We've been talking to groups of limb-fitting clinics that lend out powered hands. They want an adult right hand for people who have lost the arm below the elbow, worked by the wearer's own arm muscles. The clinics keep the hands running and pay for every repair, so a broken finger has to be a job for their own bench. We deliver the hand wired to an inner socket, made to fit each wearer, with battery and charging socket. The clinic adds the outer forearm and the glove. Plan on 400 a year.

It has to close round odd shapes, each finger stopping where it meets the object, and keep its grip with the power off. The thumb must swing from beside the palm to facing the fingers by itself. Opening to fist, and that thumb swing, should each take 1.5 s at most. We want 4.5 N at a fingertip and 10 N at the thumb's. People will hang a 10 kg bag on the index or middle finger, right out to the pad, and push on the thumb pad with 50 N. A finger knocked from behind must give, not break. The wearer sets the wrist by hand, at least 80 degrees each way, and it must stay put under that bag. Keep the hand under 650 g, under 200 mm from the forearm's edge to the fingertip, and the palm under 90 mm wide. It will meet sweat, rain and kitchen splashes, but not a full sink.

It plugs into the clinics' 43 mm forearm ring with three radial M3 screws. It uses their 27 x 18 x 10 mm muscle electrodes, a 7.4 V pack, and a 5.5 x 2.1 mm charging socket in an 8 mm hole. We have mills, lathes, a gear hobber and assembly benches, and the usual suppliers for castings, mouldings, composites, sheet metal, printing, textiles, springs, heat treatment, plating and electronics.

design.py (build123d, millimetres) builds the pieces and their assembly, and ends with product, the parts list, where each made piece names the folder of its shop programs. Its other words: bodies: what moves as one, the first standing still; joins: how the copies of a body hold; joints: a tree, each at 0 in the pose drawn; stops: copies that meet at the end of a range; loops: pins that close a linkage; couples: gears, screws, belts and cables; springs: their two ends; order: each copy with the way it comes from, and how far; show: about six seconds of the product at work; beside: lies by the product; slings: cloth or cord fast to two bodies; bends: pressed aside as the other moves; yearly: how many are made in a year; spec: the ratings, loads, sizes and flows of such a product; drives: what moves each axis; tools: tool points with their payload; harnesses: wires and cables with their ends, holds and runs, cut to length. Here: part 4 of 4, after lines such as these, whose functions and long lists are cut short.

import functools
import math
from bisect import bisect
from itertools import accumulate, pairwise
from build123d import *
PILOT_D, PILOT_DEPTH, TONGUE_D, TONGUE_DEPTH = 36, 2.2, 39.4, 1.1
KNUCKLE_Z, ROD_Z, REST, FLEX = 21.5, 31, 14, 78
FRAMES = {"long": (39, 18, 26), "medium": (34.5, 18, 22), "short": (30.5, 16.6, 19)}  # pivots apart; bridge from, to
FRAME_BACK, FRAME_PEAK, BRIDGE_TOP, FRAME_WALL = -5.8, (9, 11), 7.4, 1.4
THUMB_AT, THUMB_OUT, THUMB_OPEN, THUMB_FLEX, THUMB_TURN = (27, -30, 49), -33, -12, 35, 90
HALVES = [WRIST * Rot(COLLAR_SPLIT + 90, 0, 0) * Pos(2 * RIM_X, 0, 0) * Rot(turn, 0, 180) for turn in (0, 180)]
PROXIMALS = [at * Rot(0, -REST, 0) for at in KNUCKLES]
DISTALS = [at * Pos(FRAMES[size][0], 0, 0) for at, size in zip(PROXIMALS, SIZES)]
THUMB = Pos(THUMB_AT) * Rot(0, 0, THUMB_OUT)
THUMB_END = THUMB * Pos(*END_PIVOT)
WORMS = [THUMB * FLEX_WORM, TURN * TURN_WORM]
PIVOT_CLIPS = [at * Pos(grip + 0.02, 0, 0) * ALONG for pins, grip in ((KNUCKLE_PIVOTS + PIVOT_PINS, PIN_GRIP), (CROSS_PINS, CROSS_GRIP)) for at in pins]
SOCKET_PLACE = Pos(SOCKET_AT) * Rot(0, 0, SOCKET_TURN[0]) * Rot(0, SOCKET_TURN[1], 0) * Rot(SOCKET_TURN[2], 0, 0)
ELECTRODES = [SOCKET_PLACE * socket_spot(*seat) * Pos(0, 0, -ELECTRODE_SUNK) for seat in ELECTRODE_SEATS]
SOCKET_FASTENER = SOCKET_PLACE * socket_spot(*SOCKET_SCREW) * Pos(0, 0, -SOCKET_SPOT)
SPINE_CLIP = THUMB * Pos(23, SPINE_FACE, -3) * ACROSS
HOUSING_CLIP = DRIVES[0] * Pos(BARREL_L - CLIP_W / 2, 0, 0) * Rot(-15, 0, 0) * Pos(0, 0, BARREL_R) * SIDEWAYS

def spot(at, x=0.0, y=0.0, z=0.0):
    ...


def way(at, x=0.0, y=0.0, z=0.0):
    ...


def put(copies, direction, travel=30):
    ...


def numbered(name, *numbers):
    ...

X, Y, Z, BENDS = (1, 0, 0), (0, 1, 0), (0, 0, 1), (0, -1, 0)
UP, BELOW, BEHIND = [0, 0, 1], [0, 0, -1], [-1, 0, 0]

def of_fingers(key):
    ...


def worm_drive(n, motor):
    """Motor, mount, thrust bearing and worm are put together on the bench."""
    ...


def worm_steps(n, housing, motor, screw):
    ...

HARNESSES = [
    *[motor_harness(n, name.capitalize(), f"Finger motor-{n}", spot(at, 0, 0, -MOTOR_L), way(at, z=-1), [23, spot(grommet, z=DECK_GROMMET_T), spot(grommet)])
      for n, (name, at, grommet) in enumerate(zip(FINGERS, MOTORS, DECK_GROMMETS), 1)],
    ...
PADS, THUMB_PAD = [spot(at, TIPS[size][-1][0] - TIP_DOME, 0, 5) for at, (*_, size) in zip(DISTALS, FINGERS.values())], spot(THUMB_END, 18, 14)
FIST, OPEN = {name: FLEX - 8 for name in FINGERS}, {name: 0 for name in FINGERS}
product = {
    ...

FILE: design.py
    "tools": [*[{"on": skin, "at": at, "payload_kg": 0.46} for skin, at in zip([*numbered("Long skin", 1, 2, 3), "Short skin-1"], PADS)],
              {"on": "Thumb pad-1", "at": THUMB_PAD, "payload_kg": 1}],
    "springs": of_fingers("springs"),
    # The boot is a bellows, bonded to the palm cover, held by its tongue under the back cover and clamped on the spine by the sleeve; its pleats unfold with the thumb.
    "slings": [["Boot-1", "palm", "thumb"]],
    # These move inside the boot, which travels with the thumb; they brush its folds at most
    "bends": [["Boot-1", copy] for copy in ("Turntable-1", "Flexion wheel-1", "Anchor pin-1", "Thumb link-1")],
    # Gear nuts, motor noses, adjusters and the screws in metal, but for the clamp screw, are set with thread-locking adhesive.
    # Dowels and bushes in thin eyes are primed and bonded with retaining compound, which also keeps sweat out of the bare bores.
    "joins": [
        *of_fingers("joins"),
        *[[a, b, "press"] for a, b in (("Front bush-1", "Thumb bracket-1"), ("Rear bush-1", "Thumb bracket-1"), ("Knuckle pin-1", "Thumb frame-1"),
                                       ("Knuckle pin-1", "Thumb knuckle-1"))],
        *[[a, b, "glue"] for a, b in (("Stop pin-1", "Wrist flange-1"), ("Rotation stop pin-1", "Thumb bracket-1"), ("Rotation stop pin-2", "Thumb bracket-1"),
                                      ("Foot pin-1", "Chassis-1"), ("Base pin-1", "Thumb frame-1"), ("End pin-1", "Thumb tip-1"),
                                      ("Anchor pin-1", "Turntable-1"), ("Anchor pin-1", "Flexion wheel-1"))],
        ["Shell insert-1", "Palm shell-1", "press"], ["Shell insert-2", "Palm shell-1", "press"], ["Socket insert-1", "Socket-1", "press"],
        *[[pad, "Control board-1", "glue"] for pad in numbered("Heat pad", 1, 2, 3)],
        ["Electrode-1", "Socket-1", "snap"], ["Electrode-2", "Socket-1", "snap"], ["End cap-1", "Rear ring-1", "snap"],
        ["Collar half-1", "Wrist flange-1", "clamp"], ["Collar half-2", "Wrist flange-1", "clamp"],
        ["Turntable clip-1", "Turntable-1", "snap"], ["Pivot clip-9", "Pivot pin-5", "snap"], ["Thumb pad-1", "Thumb tip-1", "overmould"],
        ["Boot-1", "Palm cover-1", "glue"], ["Button-1", "Back cover-1", "snap"],
        ["Palm cover-1", "Palm shell-1", "glue"], ["Wrist grommet-1", "Wrist flange-1", "glue"],
        ["Spine clip-1", "Thumb frame-1", "glue"], ["Housing clip-1", "Drive housing-1", "glue"],
    ],
    "order": [
        {"put": ["Chassis-1"]},
        *of_fingers("order"), put("Knuckle plate-1", UP), put(numbered("Plate screw", 1, 2, 3, 4), UP),
        *of_fingers("drive order"), put("Housing clip-1", way(HOUSING_CLIP, z=1)),
        worm_drive(1, "Flexion motor"), worm_drive(2, "Rotation motor"),
        {"group": "spine", "steps": [*worm_steps(1, "Thumb frame-1", "Flexion motor", "Spine screw"), put("Thumb knuckle-1", way(THUMB, 1)), put("Knuckle pin-1", UP),
                                     put("Spine clip-1", way(SPINE_CLIP, z=1))]},
        {"group": "thumb", "steps": [
            *worm_steps(2, "Thumb bracket-1", "Rotation motor", "Bracket screw"), put("Rear bush-1", BEHIND), put(["Front bush-1", *numbered("Rotation stop pin", 1, 2)], X),
            put("Rotation wheel-1", way(WORMS[1], z=1)), put("Turntable-1", X), put("Turntable clip-1", BELOW), put("Wheel screw-1", UP),
            put("Flexion wheel-1", UP), put("Thumb link-1", UP), put("@spine", way(THUMB, 0, -1)), put("Base pin-1", UP), put("Anchor pin-1", UP)]},
        put("Foot pin-1", UP), put("@thumb", UP, 50), put("Heel screw-1", BEHIND), put(numbered("Foot screw", 1, 2), BELOW),
        put("Wrist flange-1", BEHIND), put([*numbered("Flange screw", 1, 2, 3, 4), "Stop pin-1"], BEHIND),
        {"group": "rear ring", "steps": [{"put": ["Rear ring-1"]}, put("Friction ring-1", X), put("End cap-1", BEHIND)]},
        put("@rear ring", BEHIND), put("Collar half-1", way(HALVES[0], z=1)), put("Collar half-2", way(HALVES[1], z=1)),
        put("Collar screw-1", way(HALVES[1], z=1)), put("Collar sleeve-1", way(HALVES[0], z=1)), put("Clamp screw-1", way(HALVES[0], z=1)),
        {"group": "board", "steps": [{"put": ["Control board-1"]}, put(numbered("Heat pad", 1, 2, 3), UP)]},
        put("@board", BELOW), put(numbered("Board screw", 1, 2, 3), BELOW), put(numbered("Deck grommet", 1, 2, 3, 4), BELOW),
        put("Wrist grommet-1", BEHIND), put("Cable tag-1", UP),
        {"group": "palm", "steps": [{"put": ["Palm shell-1"]}, put(numbered("Shell insert", 1, 2), BELOW), put("Palm cover-1", UP)]},
        {"put": ["@palm"], "path": [[TONGUE_DEPTH, 0, 0], [0, 0, 60]]},
        put("Boot-1", way(THUMB, 1), 100), put("Thumb sleeve-1", way(THUMB, 1), 50), put("Sleeve screw-1", UP),  # for service the cuff stretches over sleeve and tip
        {"group": "back", "steps": [{"put": ["Back cover-1"]}, put("Button-1", UP)]},
        {"put": ["@back"], "path": [[TONGUE_DEPTH, 0, 0], [0, 0, -40]]}, put([*numbered("Shell screw", 1, 2), *numbered("Cover screw", 1, 2)], BELOW),
        {"group": "thumb tip", "steps": [{"put": ["Thumb tip-1"]}, put("Thumb pad-1", way(THUMB, 0, 1))]},
        put("@thumb tip", way(THUMB, 1)), put("End pin-1", UP), put("Thumb spacer-1", way(THUMB, 0, 1), 12), put("Pivot pin-5", UP),
        put("Pivot clip-9", way(PIVOT_CLIPS[8], -1), 10),
        {"group": "socket", "steps": [{"put": ["Socket-1"]}, put("Socket insert-1", way(SOCKET_FASTENER, z=1)), put("Socket screw-1", way(SOCKET_FASTENER, z=1)),
                                      *[{"put": [f"Electrode-{n}"], "path": [way(at, z=-28), way(SOCKET_PLACE, -130)]} for n, at in enumerate(ELECTRODES, 1)]]},
        put("@socket", UP, 100), put("Battery-1", UP, 60), put(["Charging jack-1", "Charging jack body-1"], UP, 60),
    ],
    "harnesses": HARNESSES,
    "beside": ["Socket-1", "Battery-1", "Charging jack-1", "Charging jack body-1"],
    "show": [{"move": FIST, "seconds": 1.1}, {"move": OPEN, "seconds": 1.1}, {"move": {"thumb rotation": THUMB_TURN - 5, "thumb": THUMB_OPEN + 2}, "seconds": 1.1},
             {"move": {"thumb": 10, "index": 36, "middle": 40, "ring": FLEX, "little": FLEX}, "seconds": 1.2},
             {"move": {**OPEN, "thumb": 0}, "seconds": 1.2}, {"move": {"thumb rotation": 0}, "seconds": 1.1},
             {"move": {"thumb": THUMB_FLEX - 5}, "seconds": 0.8}, {"move": {"thumb": 0}, "seconds": 0.8}],
    "spec": {"grams": 530, "volts": 7.4,
             "loads": [{"on": "Long frame-1", "newtons": 98, "way": way(PROXIMALS[1], z=-1), "at": spot(PROXIMALS[1], FRAMES["long"][1] + 2, 0, BRIDGE_TOP)},
                       *[{"on": f"Long skin-{k + 1}", "newtons": 98, "way": way(DISTALS[k], z=-1), "at": PADS[k]} for k in (0, 1)],
                       {"on": "Thumb pad-1", "newtons": 50, "way": way(THUMB_END, y=-1), "at": THUMB_PAD}]},
}
